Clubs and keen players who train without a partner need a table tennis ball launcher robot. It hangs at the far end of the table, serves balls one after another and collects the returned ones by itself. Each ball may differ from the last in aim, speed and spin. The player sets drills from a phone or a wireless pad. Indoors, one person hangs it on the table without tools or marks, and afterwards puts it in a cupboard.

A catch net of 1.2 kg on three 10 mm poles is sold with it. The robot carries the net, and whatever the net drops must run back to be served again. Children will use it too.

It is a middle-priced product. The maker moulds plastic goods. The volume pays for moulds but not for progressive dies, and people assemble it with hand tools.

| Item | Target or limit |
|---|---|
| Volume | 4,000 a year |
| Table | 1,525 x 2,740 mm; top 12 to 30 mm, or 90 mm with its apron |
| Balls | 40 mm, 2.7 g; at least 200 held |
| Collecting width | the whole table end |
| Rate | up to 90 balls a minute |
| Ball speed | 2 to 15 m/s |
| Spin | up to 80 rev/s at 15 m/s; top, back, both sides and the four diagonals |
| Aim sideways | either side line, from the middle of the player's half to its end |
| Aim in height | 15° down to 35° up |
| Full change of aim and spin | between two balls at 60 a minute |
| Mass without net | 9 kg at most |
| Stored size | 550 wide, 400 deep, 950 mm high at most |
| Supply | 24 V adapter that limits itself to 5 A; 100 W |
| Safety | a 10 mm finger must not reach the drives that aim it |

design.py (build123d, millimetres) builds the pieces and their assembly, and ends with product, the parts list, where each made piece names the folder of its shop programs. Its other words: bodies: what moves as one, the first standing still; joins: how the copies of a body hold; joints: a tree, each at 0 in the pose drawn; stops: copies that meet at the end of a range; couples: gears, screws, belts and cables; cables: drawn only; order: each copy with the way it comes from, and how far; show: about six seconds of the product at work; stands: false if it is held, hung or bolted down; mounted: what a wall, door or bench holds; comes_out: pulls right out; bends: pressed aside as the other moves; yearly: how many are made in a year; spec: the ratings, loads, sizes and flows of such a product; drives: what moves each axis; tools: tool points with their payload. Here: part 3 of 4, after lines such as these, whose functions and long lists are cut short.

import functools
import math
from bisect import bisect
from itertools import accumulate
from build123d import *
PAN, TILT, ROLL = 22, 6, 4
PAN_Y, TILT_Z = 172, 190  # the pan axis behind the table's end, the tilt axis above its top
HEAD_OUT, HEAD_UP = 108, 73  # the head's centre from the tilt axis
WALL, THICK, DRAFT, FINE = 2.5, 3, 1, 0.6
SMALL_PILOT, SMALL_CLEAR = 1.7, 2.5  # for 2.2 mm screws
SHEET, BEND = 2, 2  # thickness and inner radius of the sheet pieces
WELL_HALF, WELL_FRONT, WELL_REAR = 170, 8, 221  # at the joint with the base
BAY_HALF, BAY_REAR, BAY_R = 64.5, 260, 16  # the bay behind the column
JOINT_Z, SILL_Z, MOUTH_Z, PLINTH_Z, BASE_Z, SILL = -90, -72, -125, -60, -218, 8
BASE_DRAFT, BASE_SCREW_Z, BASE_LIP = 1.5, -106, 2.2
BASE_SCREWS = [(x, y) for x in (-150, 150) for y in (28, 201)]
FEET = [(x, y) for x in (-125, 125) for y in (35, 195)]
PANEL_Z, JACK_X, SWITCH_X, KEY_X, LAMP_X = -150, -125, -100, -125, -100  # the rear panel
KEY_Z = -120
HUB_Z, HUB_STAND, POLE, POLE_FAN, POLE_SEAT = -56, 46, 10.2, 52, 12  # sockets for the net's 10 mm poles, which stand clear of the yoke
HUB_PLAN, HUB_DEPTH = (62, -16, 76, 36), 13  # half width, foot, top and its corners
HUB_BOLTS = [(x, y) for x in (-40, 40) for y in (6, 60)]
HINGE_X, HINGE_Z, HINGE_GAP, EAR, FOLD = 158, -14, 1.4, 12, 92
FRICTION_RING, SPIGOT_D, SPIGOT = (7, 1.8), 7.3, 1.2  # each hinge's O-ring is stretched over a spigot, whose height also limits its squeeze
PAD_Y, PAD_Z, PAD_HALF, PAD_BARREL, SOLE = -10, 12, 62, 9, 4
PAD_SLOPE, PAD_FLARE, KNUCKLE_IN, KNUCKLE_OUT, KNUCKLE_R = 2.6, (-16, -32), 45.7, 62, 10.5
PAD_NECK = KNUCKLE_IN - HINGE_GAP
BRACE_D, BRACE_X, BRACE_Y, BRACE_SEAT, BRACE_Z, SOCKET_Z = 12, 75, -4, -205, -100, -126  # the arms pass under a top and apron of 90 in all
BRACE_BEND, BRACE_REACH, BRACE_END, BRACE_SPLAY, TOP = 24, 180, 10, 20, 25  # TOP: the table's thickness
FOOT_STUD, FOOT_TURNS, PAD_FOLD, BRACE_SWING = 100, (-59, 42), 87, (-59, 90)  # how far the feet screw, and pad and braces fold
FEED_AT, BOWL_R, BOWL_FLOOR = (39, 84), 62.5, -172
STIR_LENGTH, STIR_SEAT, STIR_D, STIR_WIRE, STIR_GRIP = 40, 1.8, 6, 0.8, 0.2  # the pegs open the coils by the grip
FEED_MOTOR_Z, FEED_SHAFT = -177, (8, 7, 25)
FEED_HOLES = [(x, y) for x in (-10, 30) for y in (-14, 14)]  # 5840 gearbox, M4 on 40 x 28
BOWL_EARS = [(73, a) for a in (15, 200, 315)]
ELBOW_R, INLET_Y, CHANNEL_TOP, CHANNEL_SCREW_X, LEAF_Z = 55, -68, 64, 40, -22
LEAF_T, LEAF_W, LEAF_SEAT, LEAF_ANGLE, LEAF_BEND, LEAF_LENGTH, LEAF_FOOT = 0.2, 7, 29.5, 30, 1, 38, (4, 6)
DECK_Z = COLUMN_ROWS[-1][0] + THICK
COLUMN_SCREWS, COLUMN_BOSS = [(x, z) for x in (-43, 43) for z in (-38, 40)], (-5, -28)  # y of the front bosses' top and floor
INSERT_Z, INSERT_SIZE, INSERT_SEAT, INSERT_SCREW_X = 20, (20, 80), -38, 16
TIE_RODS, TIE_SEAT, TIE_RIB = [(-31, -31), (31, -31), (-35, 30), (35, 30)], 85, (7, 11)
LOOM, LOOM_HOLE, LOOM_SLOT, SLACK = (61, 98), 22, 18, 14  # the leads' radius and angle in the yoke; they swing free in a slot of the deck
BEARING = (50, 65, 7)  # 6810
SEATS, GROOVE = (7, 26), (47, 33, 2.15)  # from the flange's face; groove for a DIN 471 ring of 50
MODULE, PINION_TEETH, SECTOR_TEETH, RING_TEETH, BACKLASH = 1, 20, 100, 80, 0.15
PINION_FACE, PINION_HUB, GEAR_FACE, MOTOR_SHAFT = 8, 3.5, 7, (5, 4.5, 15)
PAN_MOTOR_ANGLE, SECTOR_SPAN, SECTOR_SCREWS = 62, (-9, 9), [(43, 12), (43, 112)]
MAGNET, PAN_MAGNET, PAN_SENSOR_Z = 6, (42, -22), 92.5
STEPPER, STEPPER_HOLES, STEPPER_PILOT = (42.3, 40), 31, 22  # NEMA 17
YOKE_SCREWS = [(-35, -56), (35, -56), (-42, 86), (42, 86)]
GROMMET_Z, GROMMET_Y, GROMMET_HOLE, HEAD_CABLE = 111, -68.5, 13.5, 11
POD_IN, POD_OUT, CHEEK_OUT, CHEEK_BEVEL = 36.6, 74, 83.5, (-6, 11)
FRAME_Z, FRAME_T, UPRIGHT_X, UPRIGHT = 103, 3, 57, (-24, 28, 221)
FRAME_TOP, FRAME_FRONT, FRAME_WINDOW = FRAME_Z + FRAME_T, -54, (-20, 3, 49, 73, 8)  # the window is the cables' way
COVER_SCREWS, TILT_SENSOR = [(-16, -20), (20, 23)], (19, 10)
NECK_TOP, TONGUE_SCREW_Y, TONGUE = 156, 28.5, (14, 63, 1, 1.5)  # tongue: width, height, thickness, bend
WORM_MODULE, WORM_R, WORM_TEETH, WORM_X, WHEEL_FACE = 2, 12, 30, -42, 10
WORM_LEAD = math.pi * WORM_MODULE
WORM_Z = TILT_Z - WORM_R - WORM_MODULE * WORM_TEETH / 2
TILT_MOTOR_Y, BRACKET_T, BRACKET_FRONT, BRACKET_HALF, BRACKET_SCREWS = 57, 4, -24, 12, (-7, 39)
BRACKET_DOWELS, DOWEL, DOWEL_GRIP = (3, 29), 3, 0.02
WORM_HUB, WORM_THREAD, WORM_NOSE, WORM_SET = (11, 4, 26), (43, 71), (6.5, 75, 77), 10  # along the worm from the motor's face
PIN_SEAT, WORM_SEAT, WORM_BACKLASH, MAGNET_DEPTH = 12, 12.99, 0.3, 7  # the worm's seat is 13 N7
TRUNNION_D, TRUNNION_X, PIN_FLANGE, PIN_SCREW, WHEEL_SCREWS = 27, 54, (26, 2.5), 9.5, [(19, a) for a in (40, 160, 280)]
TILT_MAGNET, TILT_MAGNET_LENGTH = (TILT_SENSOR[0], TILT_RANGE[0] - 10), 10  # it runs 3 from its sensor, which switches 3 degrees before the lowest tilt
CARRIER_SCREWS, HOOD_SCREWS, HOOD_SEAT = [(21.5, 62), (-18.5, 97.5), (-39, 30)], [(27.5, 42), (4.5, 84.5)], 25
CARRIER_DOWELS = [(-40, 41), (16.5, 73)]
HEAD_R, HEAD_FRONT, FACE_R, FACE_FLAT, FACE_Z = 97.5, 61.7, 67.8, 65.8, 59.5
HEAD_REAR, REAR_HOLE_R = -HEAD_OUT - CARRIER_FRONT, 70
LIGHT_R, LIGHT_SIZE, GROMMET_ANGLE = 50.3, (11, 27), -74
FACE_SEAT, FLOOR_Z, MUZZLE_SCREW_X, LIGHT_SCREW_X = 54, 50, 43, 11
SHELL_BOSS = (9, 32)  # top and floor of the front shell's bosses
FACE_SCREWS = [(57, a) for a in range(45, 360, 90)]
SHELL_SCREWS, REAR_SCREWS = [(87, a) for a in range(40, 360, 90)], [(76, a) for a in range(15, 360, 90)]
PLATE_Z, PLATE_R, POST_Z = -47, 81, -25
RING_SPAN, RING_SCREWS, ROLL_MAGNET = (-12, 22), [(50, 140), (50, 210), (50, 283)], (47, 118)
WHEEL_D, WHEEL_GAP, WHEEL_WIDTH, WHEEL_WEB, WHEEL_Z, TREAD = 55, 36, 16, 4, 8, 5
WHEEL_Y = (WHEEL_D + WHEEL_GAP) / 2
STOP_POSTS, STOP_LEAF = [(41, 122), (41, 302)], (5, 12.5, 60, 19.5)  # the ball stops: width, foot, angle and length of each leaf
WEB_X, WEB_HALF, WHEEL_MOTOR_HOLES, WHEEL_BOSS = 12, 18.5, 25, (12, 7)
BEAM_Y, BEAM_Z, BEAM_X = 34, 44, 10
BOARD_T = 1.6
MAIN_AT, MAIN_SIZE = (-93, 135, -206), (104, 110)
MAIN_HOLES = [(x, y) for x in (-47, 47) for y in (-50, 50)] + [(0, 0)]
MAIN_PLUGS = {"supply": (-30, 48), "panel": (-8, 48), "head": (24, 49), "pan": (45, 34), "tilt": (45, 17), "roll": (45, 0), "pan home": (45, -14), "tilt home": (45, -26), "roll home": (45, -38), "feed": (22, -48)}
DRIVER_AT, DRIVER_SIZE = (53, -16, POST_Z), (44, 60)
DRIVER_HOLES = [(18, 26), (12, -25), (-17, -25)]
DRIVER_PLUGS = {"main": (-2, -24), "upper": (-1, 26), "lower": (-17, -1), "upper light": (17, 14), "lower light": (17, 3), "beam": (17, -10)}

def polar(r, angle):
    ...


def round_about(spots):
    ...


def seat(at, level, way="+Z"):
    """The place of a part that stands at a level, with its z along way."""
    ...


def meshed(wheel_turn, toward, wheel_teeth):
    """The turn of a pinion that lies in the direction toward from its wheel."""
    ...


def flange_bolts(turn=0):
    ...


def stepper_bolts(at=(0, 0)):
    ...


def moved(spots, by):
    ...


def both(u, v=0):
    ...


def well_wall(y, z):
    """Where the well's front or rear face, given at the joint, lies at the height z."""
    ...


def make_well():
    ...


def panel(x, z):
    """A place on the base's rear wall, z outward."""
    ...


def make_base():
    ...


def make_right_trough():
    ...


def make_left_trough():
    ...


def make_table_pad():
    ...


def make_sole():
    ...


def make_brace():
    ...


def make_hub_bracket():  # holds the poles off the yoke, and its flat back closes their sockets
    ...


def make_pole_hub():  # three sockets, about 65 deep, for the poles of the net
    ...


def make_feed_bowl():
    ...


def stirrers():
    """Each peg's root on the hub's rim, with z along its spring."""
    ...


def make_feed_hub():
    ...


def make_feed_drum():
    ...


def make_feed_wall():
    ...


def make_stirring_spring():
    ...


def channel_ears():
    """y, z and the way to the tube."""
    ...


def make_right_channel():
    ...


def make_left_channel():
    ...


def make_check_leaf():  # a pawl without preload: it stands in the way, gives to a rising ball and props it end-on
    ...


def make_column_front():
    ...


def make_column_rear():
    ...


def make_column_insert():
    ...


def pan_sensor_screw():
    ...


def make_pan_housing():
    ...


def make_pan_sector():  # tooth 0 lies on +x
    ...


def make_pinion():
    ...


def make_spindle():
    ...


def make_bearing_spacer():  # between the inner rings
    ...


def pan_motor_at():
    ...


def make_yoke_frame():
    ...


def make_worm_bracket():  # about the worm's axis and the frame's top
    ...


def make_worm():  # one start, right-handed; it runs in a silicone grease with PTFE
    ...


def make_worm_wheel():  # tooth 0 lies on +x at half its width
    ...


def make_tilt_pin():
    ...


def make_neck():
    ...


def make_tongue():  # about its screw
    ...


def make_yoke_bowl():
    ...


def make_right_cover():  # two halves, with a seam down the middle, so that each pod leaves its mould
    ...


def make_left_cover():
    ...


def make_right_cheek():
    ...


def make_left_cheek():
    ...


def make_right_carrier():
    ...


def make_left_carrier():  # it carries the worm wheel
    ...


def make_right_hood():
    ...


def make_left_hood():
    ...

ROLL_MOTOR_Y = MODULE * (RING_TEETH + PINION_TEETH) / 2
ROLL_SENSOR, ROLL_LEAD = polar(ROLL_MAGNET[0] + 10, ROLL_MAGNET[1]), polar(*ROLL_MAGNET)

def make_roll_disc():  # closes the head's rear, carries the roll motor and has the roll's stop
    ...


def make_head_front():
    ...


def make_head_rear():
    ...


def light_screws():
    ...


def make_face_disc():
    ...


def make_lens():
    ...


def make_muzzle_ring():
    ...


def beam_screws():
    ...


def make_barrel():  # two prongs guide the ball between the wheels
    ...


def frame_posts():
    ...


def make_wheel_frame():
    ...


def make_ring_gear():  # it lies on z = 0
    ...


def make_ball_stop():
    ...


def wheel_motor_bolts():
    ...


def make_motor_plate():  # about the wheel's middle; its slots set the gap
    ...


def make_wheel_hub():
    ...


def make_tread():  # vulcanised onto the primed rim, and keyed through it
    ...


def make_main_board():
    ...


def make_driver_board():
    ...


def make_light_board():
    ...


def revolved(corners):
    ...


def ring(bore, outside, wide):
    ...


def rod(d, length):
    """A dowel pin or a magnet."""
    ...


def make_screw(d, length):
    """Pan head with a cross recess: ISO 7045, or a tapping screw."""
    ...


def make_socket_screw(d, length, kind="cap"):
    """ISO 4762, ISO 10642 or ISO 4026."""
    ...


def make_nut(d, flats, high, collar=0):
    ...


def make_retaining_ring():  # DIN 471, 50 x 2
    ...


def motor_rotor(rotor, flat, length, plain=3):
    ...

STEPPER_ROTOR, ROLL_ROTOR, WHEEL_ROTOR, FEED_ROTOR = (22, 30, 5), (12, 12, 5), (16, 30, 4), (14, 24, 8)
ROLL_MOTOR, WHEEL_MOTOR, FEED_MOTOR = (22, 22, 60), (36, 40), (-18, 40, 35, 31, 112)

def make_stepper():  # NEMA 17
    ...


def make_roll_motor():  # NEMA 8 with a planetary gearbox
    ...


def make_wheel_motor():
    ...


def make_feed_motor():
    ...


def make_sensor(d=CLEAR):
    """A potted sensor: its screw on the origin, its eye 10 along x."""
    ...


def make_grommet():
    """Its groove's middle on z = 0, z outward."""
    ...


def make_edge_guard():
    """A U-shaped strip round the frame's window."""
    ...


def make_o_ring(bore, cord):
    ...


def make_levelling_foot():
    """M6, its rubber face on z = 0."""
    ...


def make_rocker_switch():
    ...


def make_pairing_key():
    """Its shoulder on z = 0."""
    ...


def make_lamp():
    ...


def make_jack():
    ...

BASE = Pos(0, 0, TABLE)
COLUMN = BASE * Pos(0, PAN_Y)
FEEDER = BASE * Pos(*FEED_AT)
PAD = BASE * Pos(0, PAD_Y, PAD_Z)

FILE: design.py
BRACES = [BASE * Pos(side * BRACE_X, BRACE_Y, BRACE_SEAT) * Rot(0, 0, side * BRACE_SPLAY) for side in (-1, 1)]
FOOT = Pos(0, -BRACE_REACH, -TOP - BRACE_SEAT)
HUB = BASE * Pos(0, well_wall(BAY_REAR, HUB_Z), HUB_Z) * Rot(-DRAFT, 0, 0) * Rot(90, 180, 0)
YOKE = COLUMN * Rot(0, 0, PAN)
CARRIER = YOKE * Pos(0, 0, TILT_Z) * Rot(-TILT, 0, 0)
BARREL = CARRIER * Pos(0, -HEAD_OUT, HEAD_UP) * Rot(90, 0, 0)
HEAD = BARREL * Rot(0, 0, ROLL)
WHEELS = [HEAD * Rot(0, 0, turn) * Pos(0, WHEEL_Y, WHEEL_Z) for turn in (0, 180)]
SPINDLES = [YOKE * Pos(0, 0, FRAME_Z) * Rot(180, 0, 90), BARREL * Pos(0, 0, HEAD_REAR + SHEET)]
PAN_MOTOR = YOKE * seat(pan_motor_at(), FRAME_TOP, "-Z")
TILT_MOTOR = YOKE * Pos(WORM_X, TILT_MOTOR_Y, WORM_Z) * Rot(90, 0, 0)
ROLL_DRIVE = BARREL * Pos(0, ROLL_MOTOR_Y, HEAD_REAR)
WHEEL_MOTORS = [wheel * seat((0, 0), WEB_X + SHEET, "-X") for wheel in WHEELS]
WHEEL_HUBS = [wheel * seat((0, 0), 0, "-X") for wheel in WHEELS]
PAN_SHAFT = PAN_MOTOR * Rot(0, 0, PAN - meshed(PAN_MOTOR_ANGLE, PAN_MOTOR_ANGLE + PAN, SECTOR_TEETH))
TILT_SHAFT = TILT_MOTOR * Rot(0, 0, 90 - 360 * (TILT_MOTOR_Y - WORM_THREAD[0]) / WORM_LEAD - WORM_TEETH * TILT)

ROLL_SHAFT = ROLL_DRIVE * Rot(0, 0, meshed(ROLL, 90, RING_TEETH))
PINION = Pos(0, 0, MOTOR_SHAFT[2] + 0.5) * Rot(180, 0, 0)
WORM_WHEEL = CARRIER * seat((0, 0), WORM_X - WHEEL_FACE / 2, "+X") * Rot(0, 0, -90)
PINS = [YOKE * seat((0, TILT_Z), side * (UPRIGHT_X + FRAME_T + PIN_FLANGE[1]), way) for side, way in ((-1, "+X"), (1, "-X"))]
LIGHTS = [HEAD * Rot(0, 0, turn) * Pos(0, LIGHT_R, FACE_SEAT) for turn in (0, 180)]
LEAF = COLUMN * Pos(LEAF_SEAT + LEAF_T, 0, LEAF_Z) * Rot(0, -90, 0)
BALL_STOPS = [HEAD * Pos(*polar(r, a), POST_Z) * Rot(0, 0, a + 180) for r, a in STOP_POSTS]
HINGE_YS = [(well_wall(y, HINGE_Z), way) for y, way in ((WELL_FRONT, 1), (WELL_REAR, -1))]
BEARING_SEATS = [spindle * Pos(0, 0, z) for spindle in SPINDLES for z in SEATS]


def on(body, *places):
    return [(body, place) for place in places]


def seats(body, frame, spots, level, way="+Z"):
    return [(body, frame * seat(at, level, way)) for at in spots]


def each(bodies, places):
    return list(zip(bodies, places, strict=True))


def hinge_parts(depth, turn=0):
    """On the four pins of the troughs, from the well's outer face inward."""
    return on("base", *[BASE * seat(at, y + way * depth, "-Y" if way > 0 else "+Y") * Rot(turn, 0, 0) for at in both(HINGE_X, HINGE_Z) for y, way in HINGE_YS])


TWO_WHEELS = ("upper wheel", "lower wheel")
PLACES = {
    **{name: on("base", BASE) for name in ("Well", "Base")},
    **{name: on("base", COLUMN) for name in ("Column front", "Column rear", "Column insert", "Pan housing", "Left channel", "Right channel")},
    **{name: on("base", FEEDER) for name in ("Feed bowl", "Feed wall")},
    **{name: on("feed", FEEDER) for name in ("Feed hub", "Feed drum")},
    **{name: on("yoke", YOKE) for name in ("Yoke frame", "Neck", "Yoke bowl", "Left cover", "Right cover")},
    **{name: on("carrier", CARRIER) for name in ("Left carrier", "Right carrier", "Left hood", "Right hood")},
    **{name: on("head", HEAD) for name in ("Wheel frame", "Head rear", "Head front", "Face disc", "Muzzle ring", "Barrel")},
    "Left trough": on("left trough", BASE),
    "Right trough": on("right trough", BASE),
    "Hinge screw": hinge_parts(-0.1),
    "Friction ring": each(2 * ["left trough"] + 2 * ["right trough"], [place for _, place in hinge_parts(THICK + HINGE_GAP / 2)]) + [("pad", PAD * seat((0, 0), x, "+X")) for x, _ in both(PAD_NECK + HINGE_GAP / 2)],
    "Hinge nut": hinge_parts(2 * THICK + HINGE_GAP + 0.15, 180),
    "Table pad": on("pad", PAD),
    "Sole": on("pad", PAD * Pos(0, 0, -PAD_Z)),
    "Pad bolt": seats("base", PAD, [(0, 0)], -KNUCKLE_IN - 3.3, "-X"),
    "Pad nut": seats("base", PAD, [(0, 0)], KNUCKLE_IN + 3.3, "+X"),
    "Brace": each(("left brace", "right brace"), BRACES),
    "Levelling foot": each(("left foot", "right foot"), [brace * FOOT for brace in BRACES]),
    "Hub bracket": on("base", HUB),
    "Pole hub": on("base", HUB * Pos(0, 0, HUB_STAND)),
    "Hub washer": seats("base", HUB, HUB_BOLTS, -THICK, "-Z"),
    "Hub bolt": seats("base", HUB, HUB_BOLTS, -THICK - 0.8, "-Z"),
    "Hub nut": seats("base", HUB, HUB_BOLTS, HUB_STAND + HUB_DEPTH),
    "Base screw": seats("base", BASE, BASE_SCREWS, BASE_SCREW_Z - WALL, "-Z"),
    "Rubber foot": seats("base", BASE, FEET, BASE_Z),
    "Main board": on("base", BASE * Pos(*MAIN_AT)),
    "Main board screw": seats("base", BASE * Pos(*MAIN_AT), MAIN_HOLES, BOARD_T),
    "Jack": on("base", BASE * panel(JACK_X, PANEL_Z)),
    "Jack nut": on("base", BASE * panel(JACK_X, PANEL_Z) * Pos(0, 0, -WALL - 4)),
    "Power switch": on("base", BASE * panel(SWITCH_X, PANEL_Z)),
    "Pairing key": on("base", BASE * panel(KEY_X, KEY_Z) * Pos(0, 0, -WALL)),
    "Key nut": on("base", BASE * panel(KEY_X, KEY_Z)),
    "Status lamp": on("base", BASE * panel(LAMP_X, KEY_Z) * Pos(0, 0, -WALL - 1)),
    "Feed motor": on("base", FEEDER * Pos(0, 0, FEED_MOTOR_Z)),
    "Feed motor shaft": on("feed", FEEDER * Pos(0, 0, FEED_MOTOR_Z)),
    "Feed motor screw": seats("base", FEEDER, FEED_HOLES, BOWL_FLOOR),
    "Bowl screw": seats("base", FEEDER, round_about(BOWL_EARS), MOUTH_Z - THICK, "-Z"),
    "Stirring spring": on("feed", *[FEEDER * place * Pos(0, 0, STIR_SEAT) for place in stirrers()]),
    "Channel screw": seats("base", COLUMN, [ear[:2] for ear in channel_ears()], -THICK, "-X"),
    "Channel foot screw": seats("base", COLUMN, both(CHANNEL_SCREW_X), PLINTH_Z - 2 * THICK, "-Z"),
    "Check leaf": on("base", LEAF),
    "Leaf screw": seats("base", LEAF, [(0, 0)], 0, "-Z"),
    "Insert screw": seats("base", COLUMN, both(INSERT_SCREW_X, INSERT_Z), INSERT_SEAT, "+Y"),
    "Column screw": seats("base", COLUMN, COLUMN_SCREWS, COLUMN_BOSS[0] + THICK, "+Y"),
    "Tie rod": seats("base", COLUMN, TIE_RODS, TIE_SEAT + 3.2),
    "Deck nut": seats("base", COLUMN, TIE_RODS, TIE_SEAT),
    "Tie washer": seats("base", COLUMN, TIE_RODS, PLINTH_Z - THICK, "-Z"),
    "Tie nut": seats("base", COLUMN, TIE_RODS, PLINTH_Z - THICK - 0.8, "-Z"),
    "Pan sector": on("base", COLUMN * Pos(0, 0, DECK_Z) * Rot(0, 0, PAN_MOTOR_ANGLE)),
    "Sector screw": seats("base", COLUMN, round_about(SECTOR_SCREWS), DECK_Z + WALL),
    "Spindle": each(("yoke", "carrier"), SPINDLES),
    "Spindle bearing outer": each(("base", "base", "head", "head"), BEARING_SEATS),
    "Spindle bearing inner": each(("yoke", "yoke", "carrier", "carrier"), BEARING_SEATS),
    "Bearing spacer": each(("yoke", "carrier"), [spindle * Pos(0, 0, SEATS[0] + BEARING[2]) for spindle in SPINDLES]),
    "Retaining ring": each(("yoke", "carrier"), [spindle * Pos(0, 0, GROOVE[1] + 0.05) for spindle in SPINDLES]),
    "Spindle screw": seats("yoke", YOKE, flange_bolts(90), FRAME_TOP + THICK) + seats("carrier", BARREL, flange_bolts(), HEAD_REAR - THICK, "-Z"),
    "Home sensor": [("base", COLUMN * seat(pan_sensor_screw(), PAN_SENSOR_Z) * Rot(0, 0, -90)), ("yoke", YOKE * seat((TILT_SENSOR[0], TILT_Z + TILT_SENSOR[1]), -UPRIGHT_X, "+X") * Rot(0, 0, -90)),
                    ("carrier", BARREL * seat(ROLL_SENSOR, HEAD_REAR + SHEET) * Rot(0, 0, ROLL_MAGNET[1] + 180))],
    "Pan sensor screw": seats("base", COLUMN, [pan_sensor_screw()], PAN_SENSOR_Z + 4),
    "Tilt sensor screw": seats("yoke", YOKE, moved([TILT_SENSOR], (0, TILT_Z)), 4 - UPRIGHT_X, "+X"),
    "Roll sensor screw": seats("carrier", BARREL, [ROLL_SENSOR], HEAD_REAR + SHEET + 4),
    "Roll sensor nut": seats("carrier", BARREL, [ROLL_SENSOR], HEAD_REAR, "-Z"),
    "Pan magnet": seats("yoke", YOKE, [PAN_MAGNET], FRAME_Z, "-Z"),
    "Tilt magnet": seats("carrier", CARRIER, [polar(*TILT_MAGNET)], WORM_X - WHEEL_FACE / 2 + MAGNET_DEPTH, "-X"),
    "Roll magnet": seats("head", HEAD, [polar(*ROLL_MAGNET)], PLATE_Z, "-Z"),
    "Stepper": on("yoke", PAN_MOTOR, TILT_MOTOR),
    "Stepper rotor": each(("pan rotor", "tilt rotor"), (PAN_SHAFT, TILT_SHAFT)),
    "Pan motor screw": seats("yoke", PAN_MOTOR, stepper_bolts(), FRAME_T),
    "Tilt motor screw": seats("yoke", TILT_MOTOR, stepper_bolts(), BRACKET_T),
    "Edge guard": seats("yoke", YOKE, [(0, 0)], FRAME_Z),
    "Pinion": each(("pan rotor", "roll rotor"), (PAN_SHAFT * PINION, ROLL_SHAFT * PINION)),
    "Worm bracket": seats("yoke", YOKE, [(WORM_X, 0)], FRAME_TOP),
    "Bracket screw": seats("yoke", YOKE, [(WORM_X, y) for y in BRACKET_SCREWS], FRAME_Z, "-Z"),
    "Bracket dowel": seats("yoke", YOKE, [(WORM_X, y) for y in BRACKET_DOWELS], FRAME_Z),
    "Worm": on("tilt rotor", TILT_SHAFT),
    "Worm set screw": seats("tilt rotor", TILT_SHAFT, [(0, WORM_SET)], MOTOR_SHAFT[1] - MOTOR_SHAFT[0] / 2 + 4, "+X"),
    "Worm bearing outer": seats("yoke", TILT_MOTOR, [(0, 0)], WORM_NOSE[2]),
    "Worm bearing inner": seats("tilt rotor", TILT_SHAFT, [(0, 0)], WORM_NOSE[2]),
    "Worm screw": seats("tilt rotor", TILT_SHAFT, [(0, 0)], WORM_NOSE[2] + 5),
    "Tongue": [("yoke", YOKE * Rot(0, 0, turn) * Pos(-TONGUE_SCREW_Y, 0, NECK_TOP)) for turn in (-90, 90)],
    "Tongue screw": seats("yoke", YOKE, [(0, y) for y in (-TONGUE_SCREW_Y, TONGUE_SCREW_Y)], NECK_TOP + TONGUE[2]),
    "Yoke screw": seats("yoke", YOKE, YOKE_SCREWS, FRAME_Z - WALL, "-Z"),
    "Grommet": seats("yoke", YOKE, [(0, GROMMET_Z)], GROMMET_Y, "-Y") + seats("head", HEAD * Rot(0, 0, GROMMET_ANGLE), [(0, 0)], HEAD_R - 1.4, "+X"),
    "Tilt pin": on("yoke", *PINS),
    "Pin screw": [copy for pin in PINS for copy in seats("yoke", pin, both(PIN_SCREW), 0, "-Z")],
    "Tilt bearing outer": seats("carrier", CARRIER, [(0, 0)], -TRUNNION_X, "+X") + seats("carrier", CARRIER, [(0, 0)], TRUNNION_X, "-X"),
    "Tilt bearing inner": seats("yoke", CARRIER, [(0, 0)], -TRUNNION_X, "+X") + seats("yoke", CARRIER, [(0, 0)], TRUNNION_X, "-X"),
    "Cover screw": [copy for side, way in ((-1, "-X"), (1, "+X")) for copy in seats("yoke", YOKE, moved(COVER_SCREWS, (0, TILT_Z)), side * (UPRIGHT_X + FRAME_T + WALL), way)],
    "Left cheek": on("yoke", YOKE * seat((0, TILT_Z), -POD_OUT, "-X") * Rot(0, 0, 180)),
    "Right cheek": seats("yoke", YOKE, [(0, TILT_Z)], POD_OUT, "+X"),
    "Carrier screw": seats("carrier", CARRIER, CARRIER_SCREWS, -THICK, "-X"),
    "Carrier dowel": seats("carrier", CARRIER, CARRIER_DOWELS, -5, "+X"),
    "Hood screw": seats("carrier", CARRIER, HOOD_SCREWS, -HOOD_SEAT - WALL, "-X") + seats("carrier", CARRIER, HOOD_SCREWS, HOOD_SEAT + WALL, "+X"),
    "Worm wheel": on("carrier", WORM_WHEEL),
    "Worm wheel screw": seats("carrier", CARRIER, round_about(WHEEL_SCREWS), WORM_X - WHEEL_FACE / 2, "-X"),
    "Roll disc": on("carrier", BARREL * Pos(0, 0, HEAD_REAR)),
    "Roll motor": on("carrier", ROLL_DRIVE),
    "Roll motor shaft": on("roll rotor", ROLL_SHAFT),
    "Roll motor screw": seats("carrier", ROLL_DRIVE, both(8.5), SHEET),
    "Ring gear": on("head", HEAD * Pos(0, 0, PLATE_Z)),
    "Ring gear screw": seats("head", HEAD, round_about(RING_SCREWS), PLATE_Z - THICK, "-Z"),
    "Rear shell screw": seats("head", HEAD, round_about(REAR_SCREWS), PLATE_Z + THICK),
    "Ball stop": on("head", *BALL_STOPS),
    "Ball stop screw": on("head", *[stop * Pos(0, 0, LEAF_T) for stop in BALL_STOPS]),
    "Driver board": on("head", HEAD * Pos(*DRIVER_AT)),
    "Driver board screw": seats("head", HEAD * Pos(*DRIVER_AT), DRIVER_HOLES, BOARD_T),
    "Motor plate": on("head", *WHEELS),
    "Motor plate screw": seats("head", HEAD, frame_posts()[:4], POST_Z + SHEET),
    "Wheel motor": on("head", *WHEEL_MOTORS),
    "Wheel motor rotor": each(TWO_WHEELS, WHEEL_MOTORS),
    "Wheel motor screw": [copy for motor in WHEEL_MOTORS for copy in seats("head", motor, wheel_motor_bolts(), SHEET)],
    "Wheel hub": each(TWO_WHEELS, WHEEL_HUBS),
    "Tread": each(TWO_WHEELS, WHEEL_HUBS),
    "Wheel set screw": each(TWO_WHEELS, [hub * seat((0, (WHEEL_WIDTH + WHEEL_BOSS[1]) / 2), 5.5, "+X") for hub in WHEEL_HUBS]),
    "Upper lens": on("head", LIGHTS[0]),
    "Lower lens": on("head", LIGHTS[1]),
    "Light board": on("head", *[light * Pos(0, 0, -BOARD_T) for light in LIGHTS]),
    "Light board screw": seats("head", HEAD, light_screws(), FACE_SEAT - BOARD_T, "-Z"),
    "Muzzle screw": seats("head", HEAD, both(MUZZLE_SCREW_X), FACE_SEAT - 4, "-Z"),
    "Beam sender": on("head", HEAD * seat(beam_screws()[0], BEAM_Z, "-Z") * Rot(0, 0, 180)),
    "Beam receiver": on("head", HEAD * seat(beam_screws()[1], BEAM_Z, "-Z")),
    "Beam screw": seats("head", HEAD, beam_screws(), BEAM_Z - 4, "-Z"),
    "Face screw": seats("head", HEAD, round_about(FACE_SCREWS), FLOOR_Z, "-Z"),
    "Shell screw": seats("head", HEAD, round_about(SHELL_SCREWS), SHELL_BOSS[0] - THICK, "-Z"),
}


def placed(name, piece):
    return [place * piece for _, place in PLACES[name]]


if __name__ == "__main__":
    assembly = Compound(children=[
        *placed("Well", make_well()),  # Well
        *placed("Base", make_base()),  # Base
        *placed("Left trough", make_left_trough()),  # Left trough
        *placed("Right trough", make_right_trough()),  # Right trough
        *placed("Table pad", make_table_pad()),  # Table pad
        *placed("Sole", make_sole()),  # Sole
        *placed("Brace", make_brace()),  # Brace
        *placed("Hub bracket", make_hub_bracket()),  # Hub bracket
        *placed("Pole hub", make_pole_hub()),  # Pole hub
        *placed("Feed bowl", make_feed_bowl()),  # Feed bowl
        *placed("Feed wall", make_feed_wall()),  # Feed wall
        *placed("Feed hub", make_feed_hub()),  # Feed hub
        *placed("Feed drum", make_feed_drum()),  # Feed drum
        *placed("Stirring spring", make_stirring_spring()),  # Stirring spring
        *placed("Left channel", make_left_channel()),  # Left channel
        *placed("Right channel", make_right_channel()),  # Right channel
        *placed("Check leaf", make_check_leaf()),  # Check leaf
        *placed("Column front", make_column_front()),  # Column front
        *placed("Column rear", make_column_rear()),  # Column rear
        *placed("Column insert", make_column_insert()),  # Column insert
        *placed("Pan housing", make_pan_housing()),  # Pan housing
        *placed("Pan sector", make_pan_sector()),  # Pan sector
        *placed("Pinion", make_pinion()),  # Pinion
        *placed("Spindle", make_spindle()),  # Spindle
        *placed("Bearing spacer", make_bearing_spacer()),  # Bearing spacer
        *placed("Yoke frame", make_yoke_frame()),  # Yoke frame
        *placed("Worm bracket", make_worm_bracket()),  # Worm bracket
        *placed("Worm", make_worm()),  # Worm
        *placed("Worm wheel", make_worm_wheel()),  # Worm wheel
        *placed("Tilt pin", make_tilt_pin()),  # Tilt pin
        *placed("Neck", make_neck()),  # Neck
        *placed("Tongue", make_tongue()),  # Tongue
        *placed("Yoke bowl", make_yoke_bowl()),  # Yoke bowl
        *placed("Left cover", make_left_cover()),  # Left cover
        *placed("Right cover", make_right_cover()),  # Right cover
        *placed("Left cheek", make_left_cheek()),  # Left cheek
        *placed("Right cheek", make_right_cheek()),  # Right cheek
        *placed("Left carrier", make_left_carrier()),  # Left carrier
        *placed("Right carrier", make_right_carrier()),  # Right carrier
        *placed("Left hood", make_left_hood()),  # Left hood
        *placed("Right hood", make_right_hood()),  # Right hood
        *placed("Roll disc", make_roll_disc()),  # Roll disc
        *placed("Wheel frame", make_wheel_frame()),  # Wheel frame
        *placed("Ring gear", make_ring_gear()),  # Ring gear
        *placed("Ball stop", make_ball_stop()),  # Ball stop
        *placed("Motor plate", make_motor_plate()),  # Motor plate
        *placed("Wheel hub", make_wheel_hub()),  # Wheel hub
        *placed("Tread", make_tread()),  # Tread
        *placed("Head rear", make_head_rear()),  # Head rear
        *placed("Head front", make_head_front()),  # Head front
        *placed("Face disc", make_face_disc()),  # Face disc
        *placed("Muzzle ring", make_muzzle_ring()),  # Muzzle ring
        *placed("Barrel", make_barrel()),  # Barrel
        *placed("Upper lens", make_lens()),  # Upper lens
        *placed("Lower lens", make_lens()),  # Lower lens
        *placed("Main board", make_main_board()),  # Main board
        *placed("Driver board", make_driver_board()),  # Driver board
        *placed("Light board", make_light_board()),  # Light board
        *placed("Levelling foot", make_levelling_foot()),  # Levelling foot
        *placed("Feed motor", make_feed_motor()),  # Feed motor
        *placed("Feed motor shaft", motor_rotor(FEED_ROTOR, *FEED_SHAFT[1:], 5)),  # Feed motor shaft
        *placed("Stepper", make_stepper()),  # Stepper
        *placed("Stepper rotor", motor_rotor(STEPPER_ROTOR, *MOTOR_SHAFT[1:])),  # Stepper rotor
        *placed("Roll motor", make_roll_motor()),  # Roll motor
        *placed("Roll motor shaft", motor_rotor(ROLL_ROTOR, *MOTOR_SHAFT[1:])),  # Roll motor shaft
        *placed("Wheel motor", make_wheel_motor()),  # Wheel motor
        *placed("Wheel motor rotor", motor_rotor(WHEEL_ROTOR, 3.5, 29, 21)),  # Wheel motor rotor
        *placed("Spindle bearing outer", ring(54.7, *BEARING[1:])),  # Spindle bearing outer
        *placed("Spindle bearing inner", ring(BEARING[0], 54.5, BEARING[2])),  # Spindle bearing inner
        *placed("Worm bearing outer", revolved([(3.55, 0), (6.5, 0), (6.5, 4), (7.5, 4), (7.5, 5), (4.2, 5), (4.2, 4.7), (3.55, 4.7)])),  # Worm bearing outer
        *placed("Worm bearing inner", ring(4, 6.9, 5)),  # Worm bearing inner
        *placed("Edge guard", make_edge_guard()),  # Edge guard
        *placed("Retaining ring", make_retaining_ring()),  # Retaining ring
        *placed("Home sensor", make_sensor()),  # Home sensor
        *placed("Beam sender", make_sensor(SMALL_CLEAR)),  # Beam sender
        *placed("Beam receiver", make_sensor(SMALL_CLEAR)),  # Beam receiver
        *placed("Pairing key", make_pairing_key()),  # Pairing key
        *placed("Key nut", make_nut(7, 10, 2)),  # Key nut
        *placed("Grommet", make_grommet()),  # Grommet
        *placed("Hinge screw", make_screw(5, 16)),  # Hinge screw
        *placed("Friction ring", make_o_ring(*FRICTION_RING)),  # Friction ring
        *placed("Hinge nut", make_nut(5, 8, 4.7, 1.5)),  # Hinge nut
        *placed("Pad bolt", make_socket_screw(5, 110)),  # Pad bolt
        *placed("Pad nut", make_nut(5, 8, 4.7, 1.5)),  # Pad nut
        *placed("Hub washer", ring(4.3, 9, 0.8)),  # Hub washer
        *placed("Hub bolt", make_socket_screw(4, 70)),  # Hub bolt
        *placed("Hub nut", make_nut(4, 7, 3.2, 1.8)),  # Hub nut
        *placed("Base screw", make_screw(3.5, 13)),  # Base screw
        *placed("Rubber foot", revolved([(0, 0), (8, 0), (6.7, -3), (0, -3)])),  # Rubber foot
        *placed("Main board screw", make_screw(2.9, 9.5)),  # Main board screw
        *placed("Jack", make_jack()),  # Jack
        *placed("Jack nut", make_nut(8, 13, 4)),  # Jack nut
        *placed("Power switch", make_rocker_switch()),  # Power switch
        *placed("Status lamp", make_lamp()),  # Status lamp
        *placed("Feed motor screw", make_socket_screw(4, 10, "countersunk")),  # Feed motor screw
        *placed("Bowl screw", make_screw(2.9, 9.5)),  # Bowl screw
        *placed("Channel screw", make_screw(2.9, 9.5)),  # Channel screw
        *placed("Channel foot screw", make_screw(2.9, 13)),  # Channel foot screw
        *placed("Leaf screw", make_screw(2.2, 6.5)),  # Leaf screw
        *placed("Insert screw", make_screw(2.9, 9.5)),  # Insert screw
        *placed("Column screw", make_screw(2.9, 13)),  # Column screw
        *placed("Tie rod", revolved([(0, 0), (2, 0), (2, -159.5), (1.5, -160), (0, -160)])),  # Tie rod
        *placed("Deck nut", make_nut(4, 7, 3.2)),  # Deck nut
        *placed("Tie washer", ring(4.3, 9, 0.8)),  # Tie washer
        *placed("Tie nut", make_nut(4, 7, 3.2, 1.8)),  # Tie nut
        *placed("Sector screw", make_screw(2.9, 9.5)),  # Sector screw
        *placed("Spindle screw", make_screw(3, 10)),  # Spindle screw
        *placed("Pan sensor screw", make_screw(2.9, 13)),  # Pan sensor screw
        *placed("Tilt sensor screw", make_screw(3, 8)),  # Tilt sensor screw
        *placed("Roll sensor screw", make_screw(3, 12)),  # Roll sensor screw
        *placed("Roll sensor nut", make_nut(3, 5.5, 2.4, 1.6)),  # Roll sensor nut
        *placed("Pan magnet", rod(MAGNET, 3)),  # Pan magnet
        *placed("Tilt magnet", rod(MAGNET, TILT_MAGNET_LENGTH)),  # Tilt magnet
        *placed("Roll magnet", rod(MAGNET, MAGNET)),  # Roll magnet
        *placed("Pan motor screw", make_screw(3, 6)),  # Pan motor screw
        *placed("Tilt motor screw", make_screw(3, 8)),  # Tilt motor screw
        *placed("Bracket screw", make_screw(4, 8)),  # Bracket screw
        *placed("Bracket dowel", rod(DOWEL, 8)),  # Bracket dowel
        *placed("Worm set screw", make_socket_screw(4, 4, "set")),  # Worm set screw
        *placed("Worm screw", make_screw(4, 12)),  # Worm screw
        *placed("Tongue screw", make_screw(2.9, 9.5)),  # Tongue screw
        *placed("Yoke screw", make_screw(3, 6)),  # Yoke screw
        *placed("Pin screw", make_screw(3, 6)),  # Pin screw
        *placed("Tilt bearing outer", ring(12.7, 22, 7)),  # Tilt bearing outer
        *placed("Tilt bearing inner", ring(8, 12.5, 7)),  # Tilt bearing inner
        *placed("Cover screw", make_screw(3, 6)),  # Cover screw
        *placed("Carrier screw", make_screw(2.9, 9.5)),  # Carrier screw
        *placed("Carrier dowel", rod(DOWEL, 10)),  # Carrier dowel
        *placed("Hood screw", make_screw(2.9, 9.5)),  # Hood screw
        *placed("Worm wheel screw", make_screw(2.9, 19)),  # Worm wheel screw
        *placed("Roll motor screw", make_screw(2, 6)),  # Roll motor screw
        *placed("Ring gear screw", make_screw(2.9, 9.5)),  # Ring gear screw
        *placed("Rear shell screw", make_screw(2.9, 9.5)),  # Rear shell screw
        *placed("Ball stop screw", make_screw(2.2, 6.5)),  # Ball stop screw
        *placed("Driver board screw", make_screw(2.9, 9.5)),  # Driver board screw
        *placed("Motor plate screw", make_screw(2.9, 13)),  # Motor plate screw
        *placed("Wheel motor screw", make_screw(3, 6)),  # Wheel motor screw
        *placed("Wheel set screw", make_socket_screw(3, 4, "set")),  # Wheel set screw
        *placed("Light board screw", make_screw(2.2, 6.5)),  # Light board screw
        *placed("Muzzle screw", make_screw(2.2, 9.5)),  # Muzzle screw
        *placed("Beam screw", make_screw(2.2, 9.5)),  # Beam screw
        *placed("Face screw", make_screw(2.9, 9.5)),  # Face screw
        *placed("Shell screw", make_screw(2.9, 13)),  # Shell screw
    ])


# ---------------------------------------------------------------- the product

def tapped(spots, d, pitch):
    return [{"male": False, "d": d, "pitch": pitch, "from": [*at, 0], "to": [*at, -6]} for at in spots]


WHITE, GREY_GREEN = "#ececee plastic", "#5f8087 plastic"
FEED_UNIT = "DC motor 5840 with gearbox 100:1, 24 V 15 W, 80 rpm, 2 N m, with Hall encoder"
STEPPER_UNIT = "stepper motor NEMA 17 x 40, shaft 5 x 15 with flat, 24 V drive, 2 A, 2.6 mH, 0.45 N m"
ROLL_UNIT = "stepper motor NEMA 8 x 38 with planetary gearbox 5:1, 24 V drive, 0.6 A, 0.18 N m"
WHEEL_UNIT = "brushless motor 3640, 24 V 30 W, 10000 rpm, 0.03 N m, with Hall sensors"
PIECES = {
    "Well": {"folder": "well", "material": "ABS", "finish": WHITE},
    "Base": {"folder": "base", "material": "ABS", "finish": WHITE},
    "Left trough": {"folder": "left_trough", "material": "ABS", "finish": WHITE},
    "Right trough": {"folder": "right_trough", "material": "ABS", "finish": WHITE},
    "Table pad": {"folder": "table_pad", "material": "ABS", "finish": WHITE},
    "Sole": {"folder": "sole", "material": "rubber NR", "finish": "black rubber"},
    "Brace": {"folder": "brace", "material": "structural steel S355", "finish": "black paint"},
    "Hub bracket": {"folder": "hub_bracket", "material": "ABS", "finish": WHITE},
    "Pole hub": {"folder": "pole_hub", "material": "PA6-GF30", "finish": GREY_GREEN},
    "Feed bowl": {"folder": "feed_bowl", "material": "ABS", "finish": "grey plastic"},
    "Feed wall": {"folder": "feed_wall", "material": "rubber NR", "finish": "black rubber"},
    "Feed hub": {"folder": "feed_hub", "material": "PA6-GF30", "finish": "grey plastic"},
    "Feed drum": {"folder": "feed_drum", "material": "TPE", "finish": "black rubber"},  # Shore A 50
    "Stirring spring": {"folder": "stirring_spring", "material": "stainless steel 304", "finish": "stainless steel", "flexible": True},
    "Left channel": {"folder": "left_channel", "material": "acetal (POM)", "finish": "light grey plastic"},
    "Right channel": {"folder": "right_channel", "material": "acetal (POM)", "finish": "light grey plastic"},
    "Check leaf": {"folder": "check_leaf", "material": "stainless spring steel 301", "finish": "stainless steel", "flexible": True},
    "Column front": {"folder": "column_front", "material": "ABS", "finish": WHITE},
    "Column rear": {"folder": "column_rear", "material": "ABS", "finish": WHITE},
    "Column insert": {"folder": "column_insert", "material": "PC", "finish": GREY_GREEN},
    "Pan housing": {"folder": "pan_housing", "material": "PA6-GF30", "finish": WHITE},
    "Pan sector": {"folder": "pan_sector", "material": "acetal (POM)", "finish": "white plastic"},
    "Pinion": {"folder": "pinion", "material": "PA6", "finish": "dark grey plastic"},
    "Spindle": {"folder": "spindle", "material": "aluminium 6061-T6", "finish": "black anodised"},
    "Bearing spacer": {"folder": "bearing_spacer", "material": "aluminium 6061-T6", "finish": "aluminium"},
    "Yoke frame": {"folder": "yoke_frame", "material": "steel DC01", "finish": "zinc steel"},
    "Worm bracket": {"folder": "worm_bracket", "material": "mild steel S235", "finish": "zinc steel"},
    "Worm": {"folder": "worm", "material": "brass C360", "finish": "brass"},
    "Worm wheel": {"folder": "worm_wheel", "material": "acetal (POM)", "finish": "white plastic"},
    "Tilt pin": {"folder": "tilt_pin", "material": "free-cutting steel 11SMnPb30", "finish": "blackened steel"},
    "Neck": {"folder": "neck", "material": "PA6-GF30", "finish": "black plastic"},
    "Tongue": {"folder": "tongue", "material": "PP", "finish": "white plastic", "flexible": True},
    "Yoke bowl": {"folder": "yoke_bowl", "material": "ABS", "finish": WHITE},
    "Left cover": {"folder": "left_cover", "material": "ABS", "finish": WHITE},
    "Right cover": {"folder": "right_cover", "material": "ABS", "finish": WHITE},
    "Left cheek": {"folder": "left_cheek", "material": "ABS", "finish": WHITE},
    "Right cheek": {"folder": "right_cheek", "material": "ABS", "finish": WHITE},
    "Left carrier": {"folder": "left_carrier", "material": "PA6-GF30", "finish": "black plastic"},
    "Right carrier": {"folder": "right_carrier", "material": "PA6-GF30", "finish": "black plastic"},
    "Left hood": {"folder": "left_hood", "material": "ABS", "finish": WHITE},
    "Right hood": {"folder": "right_hood", "material": "ABS", "finish": WHITE},
    "Roll disc": {"folder": "roll_disc", "material": "aluminium 5052-H32", "finish": "#ececee paint"},
    "Wheel frame": {"folder": "wheel_frame", "material": "PA6-GF30", "finish": "black plastic"},
    "Ring gear": {"folder": "ring_gear", "material": "acetal (POM)", "finish": "white plastic"},
    "Ball stop": {"folder": "ball_stop", "material": "stainless spring steel 301", "finish": "stainless steel", "flexible": True},
    "Motor plate": {"folder": "motor_plate", "material": "aluminium 5052-H32", "finish": "aluminium"},
    "Wheel hub": {"folder": "wheel_hub", "material": "aluminium 6061-T6", "finish": "aluminium"},
    "Tread": {"folder": "tread", "material": "silicone", "finish": "dark grey rubber"},  # Shore A 30
    "Head rear": {"folder": "head_rear", "material": "ABS", "finish": WHITE},
    "Head front": {"folder": "head_front", "material": "ABS", "finish": WHITE},

    "Face disc": {"folder": "face_disc", "material": "ABS", "finish": GREY_GREEN},
    "Muzzle ring": {"folder": "muzzle_ring", "material": "ABS", "finish": WHITE},
    "Barrel": {"folder": "barrel", "material": "ABS", "finish": "black plastic"},
    "Upper lens": {"folder": "lens", "material": "PC", "finish": "#5a6cff plastic"},
    "Lower lens": {"folder": "lens", "material": "PC", "finish": "#4fdc8a plastic"},
    "Main board": {"folder": "main_board", "material": "FR4", "finish": "green"},
    "Driver board": {"folder": "driver_board", "material": "FR4", "finish": "green"},
    "Light board": {"folder": "light_board", "material": "FR4", "finish": "green"},
    "Levelling foot": {"bought": "levelling foot M6 x 100 with a rubber face", "finish": "black plastic", "material": "steel", "grams": 29, "threads": [{"male": True, "d": 6, "pitch": 1, "from": [0, 0, -10], "to": [0, 0, -10 - FOOT_STUD]}]},
    "Feed motor": {"bought": FEED_UNIT, "finish": "zinc steel", "material": "steel", "grams": 330, "threads": tapped(FEED_HOLES, 4, 0.7)},
    "Feed motor shaft": {"bought": FEED_UNIT, "finish": "steel", "material": "steel", "grams": 40},
    "Stepper": {"bought": STEPPER_UNIT, "finish": "dark grey paint", "material": "steel", "grams": 210, "threads": tapped(stepper_bolts(), 3, 0.5)},
    "Stepper rotor": {"bought": STEPPER_UNIT, "finish": "steel", "material": "steel", "grams": 70},
    "Roll motor": {"bought": ROLL_UNIT, "finish": "dark grey paint", "material": "steel", "grams": 120, "threads": tapped(both(8.5), 2, 0.4)},
    "Roll motor shaft": {"bought": ROLL_UNIT, "finish": "steel", "material": "steel", "grams": 12},
    "Wheel motor": {"bought": WHEEL_UNIT, "finish": "zinc steel", "material": "steel", "grams": 115, "threads": tapped(wheel_motor_bolts(), 3, 0.5)},
    "Wheel motor rotor": {"bought": WHEEL_UNIT, "finish": "steel", "material": "steel", "grams": 40},
    "Spindle bearing outer": {"bought": "ball bearing 6810-ZZ, 50 x 65 x 7", "finish": "steel", "material": "steel", "grams": 32},
    "Spindle bearing inner": {"bought": "ball bearing 6810-ZZ, 50 x 65 x 7", "finish": "steel", "material": "steel", "grams": 20},
    "Worm bearing outer": {"bought": "flanged ball bearing F624-ZZ, 4 x 13 x 5", "finish": "steel", "material": "steel", "grams": 2.4},
    "Worm bearing inner": {"bought": "flanged ball bearing F624-ZZ, 4 x 13 x 5", "finish": "steel", "material": "steel", "grams": 1},
    "Edge guard": {"bought": "edge guard strip for 3 mm sheet, 80 long", "finish": "black rubber", "material": "rubber", "grams": 2},
    "Retaining ring": {"bought": "circlip DIN 471, 50 x 2", "finish": "blackened steel", "material": "spring steel", "grams": 10, "flexible": True},
    "Home sensor": {"bought": "Hall switch 3.3 to 24 V, 20 mT, potted, with its lead", "finish": "black plastic", "material": "PA6", "grams": 2},
    "Beam sender": {"bought": "infrared sender 5 V 20 mA, potted, with its lead", "finish": "black plastic", "material": "PA6", "grams": 2},
    "Beam receiver": {"bought": "infrared receiver 5 V, potted, with its lead", "finish": "black plastic", "material": "PA6", "grams": 2},
    "Pairing key": {"bought": "push button switch 7 mm, 24 V 0.5 A", "finish": "black plastic", "material": "PA6", "grams": 3, "threads": [{"male": True, "d": 7, "pitch": 0.75, "from": [0, 0, 0], "to": [0, 0, 6]}]},
    "Key nut": {"bought": "panel nut M7 x 0.75", "finish": "chrome", "material": "brass", "grams": 0.5, "threads": [{"male": False, "d": 7, "pitch": 0.75, "from": [0, 0, 0], "to": [0, 0, 2]}]},
    "Grommet": {"bought": "split cable grommet with strain relief, 11 in 13.5", "finish": "black rubber", "material": "rubber", "grams": 2},
    "Hinge screw": {"bought": "ISO7045 M5x16"},
    "Friction ring": {"bought": "ORING 7x1.8"},
    "Hinge nut": {"bought": "ISO7040 M5"},
    "Pad bolt": {"bought": "ISO4762 M5x110"},
    "Pad nut": {"bought": "ISO7040 M5"},
    "Hub washer": {"bought": "ISO7089 M4"},
    "Hub bolt": {"bought": "ISO4762 M4x70"},
    "Hub nut": {"bought": "ISO10511 M4"},
    "Base screw": {"bought": "TAPPING 3.5x13"},
    "Rubber foot": {"bought": "FOOT 16x3"},
    "Main board screw": {"bought": "TAPPING 2.9x9.5"},
    "Jack": {"bought": "JACK 5.5x2.5"},
    "Jack nut": {"bought": "ISO4035 M8x1"},
    "Power switch": {"bought": "SWITCH rocker"},
    "Status lamp": {"bought": "LED 5", "finish": "green plastic"},
    "Feed motor screw": {"bought": "ISO10642 M4x10"},
    "Bowl screw": {"bought": "TAPPING 2.9x9.5"},
    "Channel screw": {"bought": "TAPPING 2.9x9.5"},
    "Channel foot screw": {"bought": "TAPPING 2.9x13"},
    "Leaf screw": {"bought": "TAPPING 2.2x6.5"},
    "Insert screw": {"bought": "TAPPING 2.9x9.5"},
    "Column screw": {"bought": "TAPPING 2.9x13"},
    "Tie rod": {"bought": "ROD M4x160"},
    "Deck nut": {"bought": "ISO4032 M4"},
    "Tie washer": {"bought": "ISO7089 M4"},
    "Tie nut": {"bought": "ISO10511 M4"},
    "Sector screw": {"bought": "TAPPING 2.9x9.5"},
    "Spindle screw": {"bought": "ISO7045 M3x10"},
    "Pan sensor screw": {"bought": "TAPPING 2.9x13"},
    "Tilt sensor screw": {"bought": "ISO7045 M3x8"},
    "Roll sensor screw": {"bought": "ISO7045 M3x12"},
    "Roll sensor nut": {"bought": "ISO10511 M3"},
    "Pan magnet": {"bought": "MAGNET 6x3"},
    "Tilt magnet": {"bought": "MAGNET 6x10"},
    "Roll magnet": {"bought": "MAGNET 6x6"},
    "Pan motor screw": {"bought": "ISO7045 M3x6"},
    "Tilt motor screw": {"bought": "ISO7045 M3x8"},
    "Bracket screw": {"bought": "ISO7045 M4x8"},
    "Bracket dowel": {"bought": "ISO2338 3x8"},
    "Worm set screw": {"bought": "ISO4026 M4x4"},
    "Worm screw": {"bought": "ISO7045 M4x12"},
    "Tongue screw": {"bought": "TAPPING 2.9x9.5"},
    "Yoke screw": {"bought": "ISO7045 M3x6"},
    "Pin screw": {"bought": "ISO7045 M3x6"},
    "Tilt bearing outer": {"bought": "BEARING 608"},
    "Tilt bearing inner": {"bought": "BEARING 608"},
    "Cover screw": {"bought": "ISO7045 M3x6"},
    "Carrier screw": {"bought": "TAPPING 2.9x9.5"},
    "Carrier dowel": {"bought": "ISO2338 3x10"},
    "Hood screw": {"bought": "TAPPING 2.9x9.5"},
    "Worm wheel screw": {"bought": "TAPPING 2.9x19"},
    "Roll motor screw": {"bought": "ISO7045 M2x6"},
    "Ring gear screw": {"bought": "TAPPING 2.9x9.5"},
    "Rear shell screw": {"bought": "TAPPING 2.9x9.5"},
    "Ball stop screw": {"bought": "TAPPING 2.2x6.5"},
    "Driver board screw": {"bought": "TAPPING 2.9x9.5"},
    "Motor plate screw": {"bought": "TAPPING 2.9x13"},
    "Wheel motor screw": {"bought": "ISO7045 M3x6"},
    "Wheel set screw": {"bought": "ISO4026 M3x4"},
    "Light board screw": {"bought": "TAPPING 2.2x6.5"},
    "Muzzle screw": {"bought": "TAPPING 2.2x9.5"},
    "Beam screw": {"bought": "TAPPING 2.2x9.5"},
    "Face screw": {"bought": "TAPPING 2.9x9.5"},
    "Shell screw": {"bought": "TAPPING 2.9x13"},
}


def every(name, first=1, last=None):
    return [f"{name}-{k}" for k in range(first, (last or len(PLACES[name])) + 1)]


def point(frame, *at):
    return list((frame * Pos(*at)).position)


def way(frame, *along):
    return list(((frame * Pos(*along)).position - frame.position).normalized())


def hinge(name, parent, frame, axis=(0, 0, 1), moves=None, **more):
    return {"name": name, "type": "hinge", "on": parent, "moves": moves or name, "at": point(frame), "axis": way(frame, *axis), **more}


def put(copies, frame=BASE, along=(0, 0, 1), travel=30):
    """One step of the order: a copy, a list of copies, or all the copies of a piece."""
    names = copies if isinstance(copies, list) else every(copies) if copies in PLACES else [copies]
    return {"put": names, "from": way(frame, *along), "travel": travel}


def drive_in(name, first=1, last=None, travel=25):
    """Copies that come along their own axis, a step for each way."""
    ways = {}
    for copy in every(name, first, last):
        ways.setdefault(tuple(round(v, 6) for v in way(PLACES[name][int(copy.rpartition("-")[2]) - 1][1], 0, 0, 1)), []).append(copy)
    return [{"put": copies, "from": list(along), "travel": travel} for along, copies in ways.items()]


def group(name, first, *steps):
    return {"group": name, "steps": [{"put": [first]}, *steps]}


def bearing(name, k):
    return [f"{name} outer-{k}", f"{name} inner-{k}"]


def cable(d, finish, *stops):
    """Each stop: body, frame, point and direction in that frame."""
    return {"d": d, "finish": finish, "through": [[body, point(frame, *at), way(frame, *along)] for body, frame, at, along in stops]}


UP, DOWN, LEFT, RIGHT, FORE, AFT = (0, 0, 1), (0, 0, -1), (-1, 0, 0), (1, 0, 0), (0, -1, 0), (0, 1, 0)
MAIN, DRIVER = BASE * Pos(*MAIN_AT), HEAD * Pos(*DRIVER_AT)
BODIES = {"base": []}
for piece, copies in PLACES.items():
    for number, (body, _) in enumerate(copies, 1):
        BODIES.setdefault(body, []).append(f"{piece}-{number}")


def from_main(plug, dx, dy):
    """From a socket of the main board, round a loop that lets the base be plugged beside the well, and up through the column to the yoke's window; dx and dy off the middle of the bundle."""
    (x, y), (px, py) = moved([polar(*LOOM)], (dx, dy))[0], moved([MAIN_PLUGS[plug]], MAIN_AT)[0]
    return [("base", MAIN, (*MAIN_PLUGS[plug], BOARD_T), UP), ("base", BASE, (px, py, -192), UP), ("base", BASE, (-66 + dy, 78, -158 + dx), FORE), ("base", BASE, (-98, 48 - dy, -154 + dx), LEFT),
            ("base", BASE, (-128 - dy, 130, -152 + dx), AFT), ("base", BASE, (-72, 196 + dy, -150 + dx), (1, 0.5, 0)), ("base", COLUMN, (x - 18, y - 6, -132), (1, 0.4, 1)), ("base", COLUMN, (x, y, -85), UP), ("base", COLUMN, (x, y, PLINTH_Z), UP),
            ("base", COLUMN, (x + SLACK, y, 5), UP), ("yoke", YOKE, (x, y, DECK_Z - 8), UP), ("yoke", YOKE, (x, y, FRAME_TOP), UP)]


def round_pan_motor(lane):
    """From the window round the pan motor's right side to the front of the yoke; the lanes lie one above the other."""
    return [("yoke", YOKE, (-3, 76, 117 + lane), (0.3, 1, 0.2)), ("yoke", YOKE, (20, 90, 122 + lane), RIGHT), ("yoke", YOKE, (54, 66, 120 + lane), FORE), ("yoke", YOKE, (53.5, 36, 116 + lane), FORE)]


def into_hood(dy):
    """Up beside the neck, behind the right trunnion, and along the carrier's side."""
    return [("yoke", YOKE, (40, 12 + dy, 136), (-0.6, -0.4, 1)), ("yoke", YOKE, (29, 10 + dy, 160), UP), ("carrier", CARRIER, (28.7, 19 + dy, 2), UP), ("carrier", CARRIER, (28.7, 12 + dy, 40), UP), ("carrier", CARRIER, (26.5, 13 + dy, 70), (-0.3, 0.1, 1))]


def to_driver(plug):
    return [("head", DRIVER, (*DRIVER_PLUGS[plug], 12), DOWN), ("head", DRIVER, (*DRIVER_PLUGS[plug], BOARD_T), DOWN)]


def from_panel(x, z, dx, depth, bx):
    """From a terminal on the rear panel to the main board."""
    return [("base", BASE * panel(x, z), (dx, 0, -depth), DOWN), ("base", MAIN, (*bx, 20), DOWN), ("base", MAIN, (*bx, BOARD_T), DOWN)]


PAN_SOCKET, OUTLET = (pan_motor_at()[0], pan_motor_at()[1] + STEPPER[0] / 2, FRAME_TOP + STEPPER[1] - 6), HEAD * Rot(0, 0, GROMMET_ANGLE)
# Supply: 24 V from the outside adapter, which limits itself to 5 A, by the jack and the power switch (which cuts all drives). A transistor blocks reversed poles; the 5 A fuse is for a stronger supply.
# A shunt at the main board's input measures the whole current; the controller holds it to 4.1 A, 98 W, and lowers the wheels' limit first, over the serial line.
# Rails on the main board: 24 V for all motors; 5 V 1 A from its step-down converter, and from that 3.3 V 0.5 A for the controller, the encoder and the home sensors.
# Pan, tilt and roll steppers: a driver each on the main board (1.5, 2 and 0.6 A), by four-core leads up the column; a driver that senses a stall has its axis backed off and homed again.
# Feeder: a bridge (1.15 A) and the encoder's input, by a six-core lead; a jam stops it, and it backs off.
# Home sensors: three inputs, by three-core leads. Head cable: 24 V, 4.1 A at most, and a serial line; its 0.75 mm2 cores and Micro-Fit plugs bear all that the adapter can give.
# The driver board in the head makes 5 V 1 A for lights, beam and Hall sensors, and has a three-phase bridge for each wheel, held to 2 A by a shunt and a comparator, by an eight-core lead.
# It slows a wheel by feeding the rail within that limit; the main board's brake resistor takes what is left over.
# No axis has a brake, and there is no fan.
CABLES = [
    cable(HEAD_CABLE, "#9a918c fabric", ("yoke", YOKE, (0, GROMMET_Y + 4.5, GROMMET_Z), FORE), ("yoke", YOKE, (0, GROMMET_Y - 7, GROMMET_Z), FORE), ("yoke", YOKE, (-11, -110, 74), (-0.35, -0.25, -1)),
          ("yoke", YOKE, (-26, -122, 18), (-0.1, 0, -1)), ("yoke", YOKE, (-19, -90, -38), (0.3, 1, 0)), ("yoke", YOKE, (-4, -62, 22), (0.3, -0.25, 1)), ("yoke", YOKE, (28, -100, 120), (0.2, -0.25, 1)),
          ("head", OUTLET, (HEAD_R + 4, 0, 0), (-1, 0.2, 0)), ("head", OUTLET, (HEAD_R - 6, 0, 0), LEFT)),
    cable(5, "black rubber", *from_main("head", 3, 4.5), *round_pan_motor(0), ("yoke", YOKE, (42, -15, 114), (-0.2, -1, 0)), ("yoke", YOKE, (19, -43, 113), (-1, -0.4, 0)), ("yoke", YOKE, (0, GROMMET_Y + 4.5, GROMMET_Z), FORE)),
    cable(5, "black rubber", ("head", OUTLET, (HEAD_R - 6, 0, 0), LEFT), ("head", HEAD, (30, -62, 10), (0.6, 1, 0.3)), ("head", DRIVER, (*DRIVER_PLUGS["main"], 12), DOWN), ("head", DRIVER, (*DRIVER_PLUGS["main"], BOARD_T), DOWN)),
    cable(3, "grey rubber", *from_main("pan", -2, 5), ("yoke", YOKE, (-8, 78, 136), (0.3, 1, 0.5)), ("yoke", YOKE, (14, 92, 141), RIGHT), ("yoke", YOKE, PAN_SOCKET, FORE)),
    cable(3, "grey rubber", *from_main("tilt", -5.5, 2), ("yoke", YOKE, (-12, 72, 130), (0.1, 0.7, 1)), ("yoke", YOKE, (-8, 86, 146), (-0.2, 1, 0.4)), ("yoke", YOKE, (WORM_X + STEPPER[0] / 2, TILT_MOTOR_Y + STEPPER[1] - 6, WORM_Z), LEFT)),
    cable(3, "grey rubber", *from_main("roll", 5, -1), *round_pan_motor(9), *into_hood(1.5), ("carrier", CARRIER, (12, 26, 92), (-0.6, 0.3, 1)), ("carrier", CARRIER, (2, 29, 114), (-0.2, -0.2, 1)), ("carrier", ROLL_DRIVE, (0, 0, -ROLL_MOTOR[2]), UP)),
    cable(2, "black rubber", *from_main("roll home", 1.5, -3), *round_pan_motor(5), *into_hood(-1.5), ("carrier", CARRIER, (12, 14, 98), (-1, -0.4, 0.6)), ("carrier", CARRIER, (-14, -6, 105), (-0.7, -1, 0.3)),
          ("carrier", BARREL, (*ROLL_LEAD, HEAD_REAR - 14), UP), ("carrier", BARREL, (*ROLL_LEAD, HEAD_REAR + SHEET), UP)),
    cable(2, "black rubber", *from_main("tilt home", -5, -2), ("yoke", YOKE, (-24, 63, 119), (-1, 0.1, 0)), ("yoke", YOKE, (-50, 62, 119), (-1, -0.3, 0)), ("yoke", YOKE, (-58, 42, 119), FORE),
          ("yoke", YOKE, (-54.5, TILT_SENSOR[0] + 4, 135), UP), ("yoke", YOKE, (2 - UPRIGHT_X, TILT_SENSOR[0], TILT_Z + TILT_SENSOR[1] - 13.5), UP)),
    cable(2, "black rubber", *from_main("pan home", 0, -7)[:-3], ("base", COLUMN, (6, 42, -10), (1, -0.6, 1)), ("base", COLUMN, (29, 18, 20), (0.4, -1, 1)),
          ("base", COLUMN, (PAN_MAGNET[0], PAN_MAGNET[1] + 2, 70), UP), ("base", COLUMN, (PAN_MAGNET[0], PAN_MAGNET[1] + 2, PAN_SENSOR_Z), UP)),
    cable(4, "black rubber", ("base", FEEDER, (FEED_MOTOR[4] - 8, -FEED_MOTOR[3] / 2, FEED_MOTOR_Z - FEED_MOTOR[2] / 2), FORE), ("base", BASE, (115, 50, -195), LEFT), ("base", BASE, (-35, 50, -186), LEFT),
          ("base", MAIN, (MAIN_PLUGS["feed"][0], MAIN_PLUGS["feed"][1] - 16, 28), AFT), ("base", MAIN, (*MAIN_PLUGS["feed"], 12), DOWN), ("base", MAIN, (*MAIN_PLUGS["feed"], BOARD_T), DOWN)),
    cable(2, "red rubber", ("base", BASE * panel(JACK_X, PANEL_Z), (2, 0, -13), DOWN), ("base", BASE * panel(JACK_X, PANEL_Z), (12, 0, -29), RIGHT), ("base", BASE * panel(SWITCH_X, PANEL_Z), (-3.5, 0, -17), UP)),
    cable(2, "red rubber", *from_panel(SWITCH_X, PANEL_Z, 3.5, 17, (MAIN_PLUGS["supply"][0] + 2, MAIN_PLUGS["supply"][1]))),
    cable(2, "black rubber", *from_panel(JACK_X, PANEL_Z, -2, 13, (MAIN_PLUGS["supply"][0] - 2, MAIN_PLUGS["supply"][1]))),
    *[cable(1.2, finish, *from_panel(x, KEY_Z, dx, depth, (MAIN_PLUGS["panel"][0] + 2.5 * k - 3.75, MAIN_PLUGS["panel"][1])))
      for k, (x, dx, depth, finish) in enumerate([(KEY_X, -2, 17.5, "white rubber"), (KEY_X, 2, 17.5, "black rubber"), (LAMP_X, -1.2, 7.5, "green rubber"), (LAMP_X, 1.2, 7.5, "black rubber")])],
    cable(3.5, "black rubber", ("head", WHEEL_MOTORS[0], (-8, 0, -WHEEL_MOTOR[1]), DOWN), ("head", HEAD, (68, 24, 8), FORE), *to_driver("upper")),
    cable(3.5, "black rubber", ("head", WHEEL_MOTORS[1], (-8, 0, -WHEEL_MOTOR[1]), DOWN), ("head", HEAD, (-68, -38, -4), (0, -0.3, -1)), ("head", HEAD, (-48, -56, -16), (1, -0.6, 0)), ("head", HEAD, (0, -81, -14), RIGHT),
          ("head", HEAD, (22, -50, -4), (0.3, 1, 0.4)), ("head", HEAD, (31, -25, 2), (0.4, 1, 0)), *to_driver("lower")),
    cable(3, "black rubber", ("head", LIGHTS[0], (0, 0, -BOARD_T), DOWN), ("head", HEAD, (12, 54, 40), RIGHT), ("head", HEAD, (56, 24, 36), (0.5, -0.6, -0.5)), *to_driver("upper light")),
    cable(3, "black rubber", ("head", LIGHTS[1], (0, 0, -BOARD_T), DOWN), ("head", HEAD, (12, -54, 40), RIGHT), ("head", HEAD, (56, -30, 30), (0.5, 0.5, -0.6)), *to_driver("lower light")),
    cable(2, "black rubber", ("head", HEAD, (BEAM_X + 3.5, BEAM_Y, BEAM_Z - 2), RIGHT), ("head", HEAD, (50, 6, 36), (0.4, -1, -0.5)), *to_driver("beam")),
    cable(2, "black rubber", ("head", HEAD, (3.5, -BEAM_Y, BEAM_Z - 2), RIGHT), ("head", HEAD, (45, -34, 30), (1, 0.1, -0.8)), *to_driver("beam")),
]

ORDER = [
    {"put": ["Well-1"]}, put("Hub bracket", HUB), put("Pole hub", HUB), *drive_in("Hub washer"), *drive_in("Hub bolt", travel=75), *drive_in("Hub nut"),
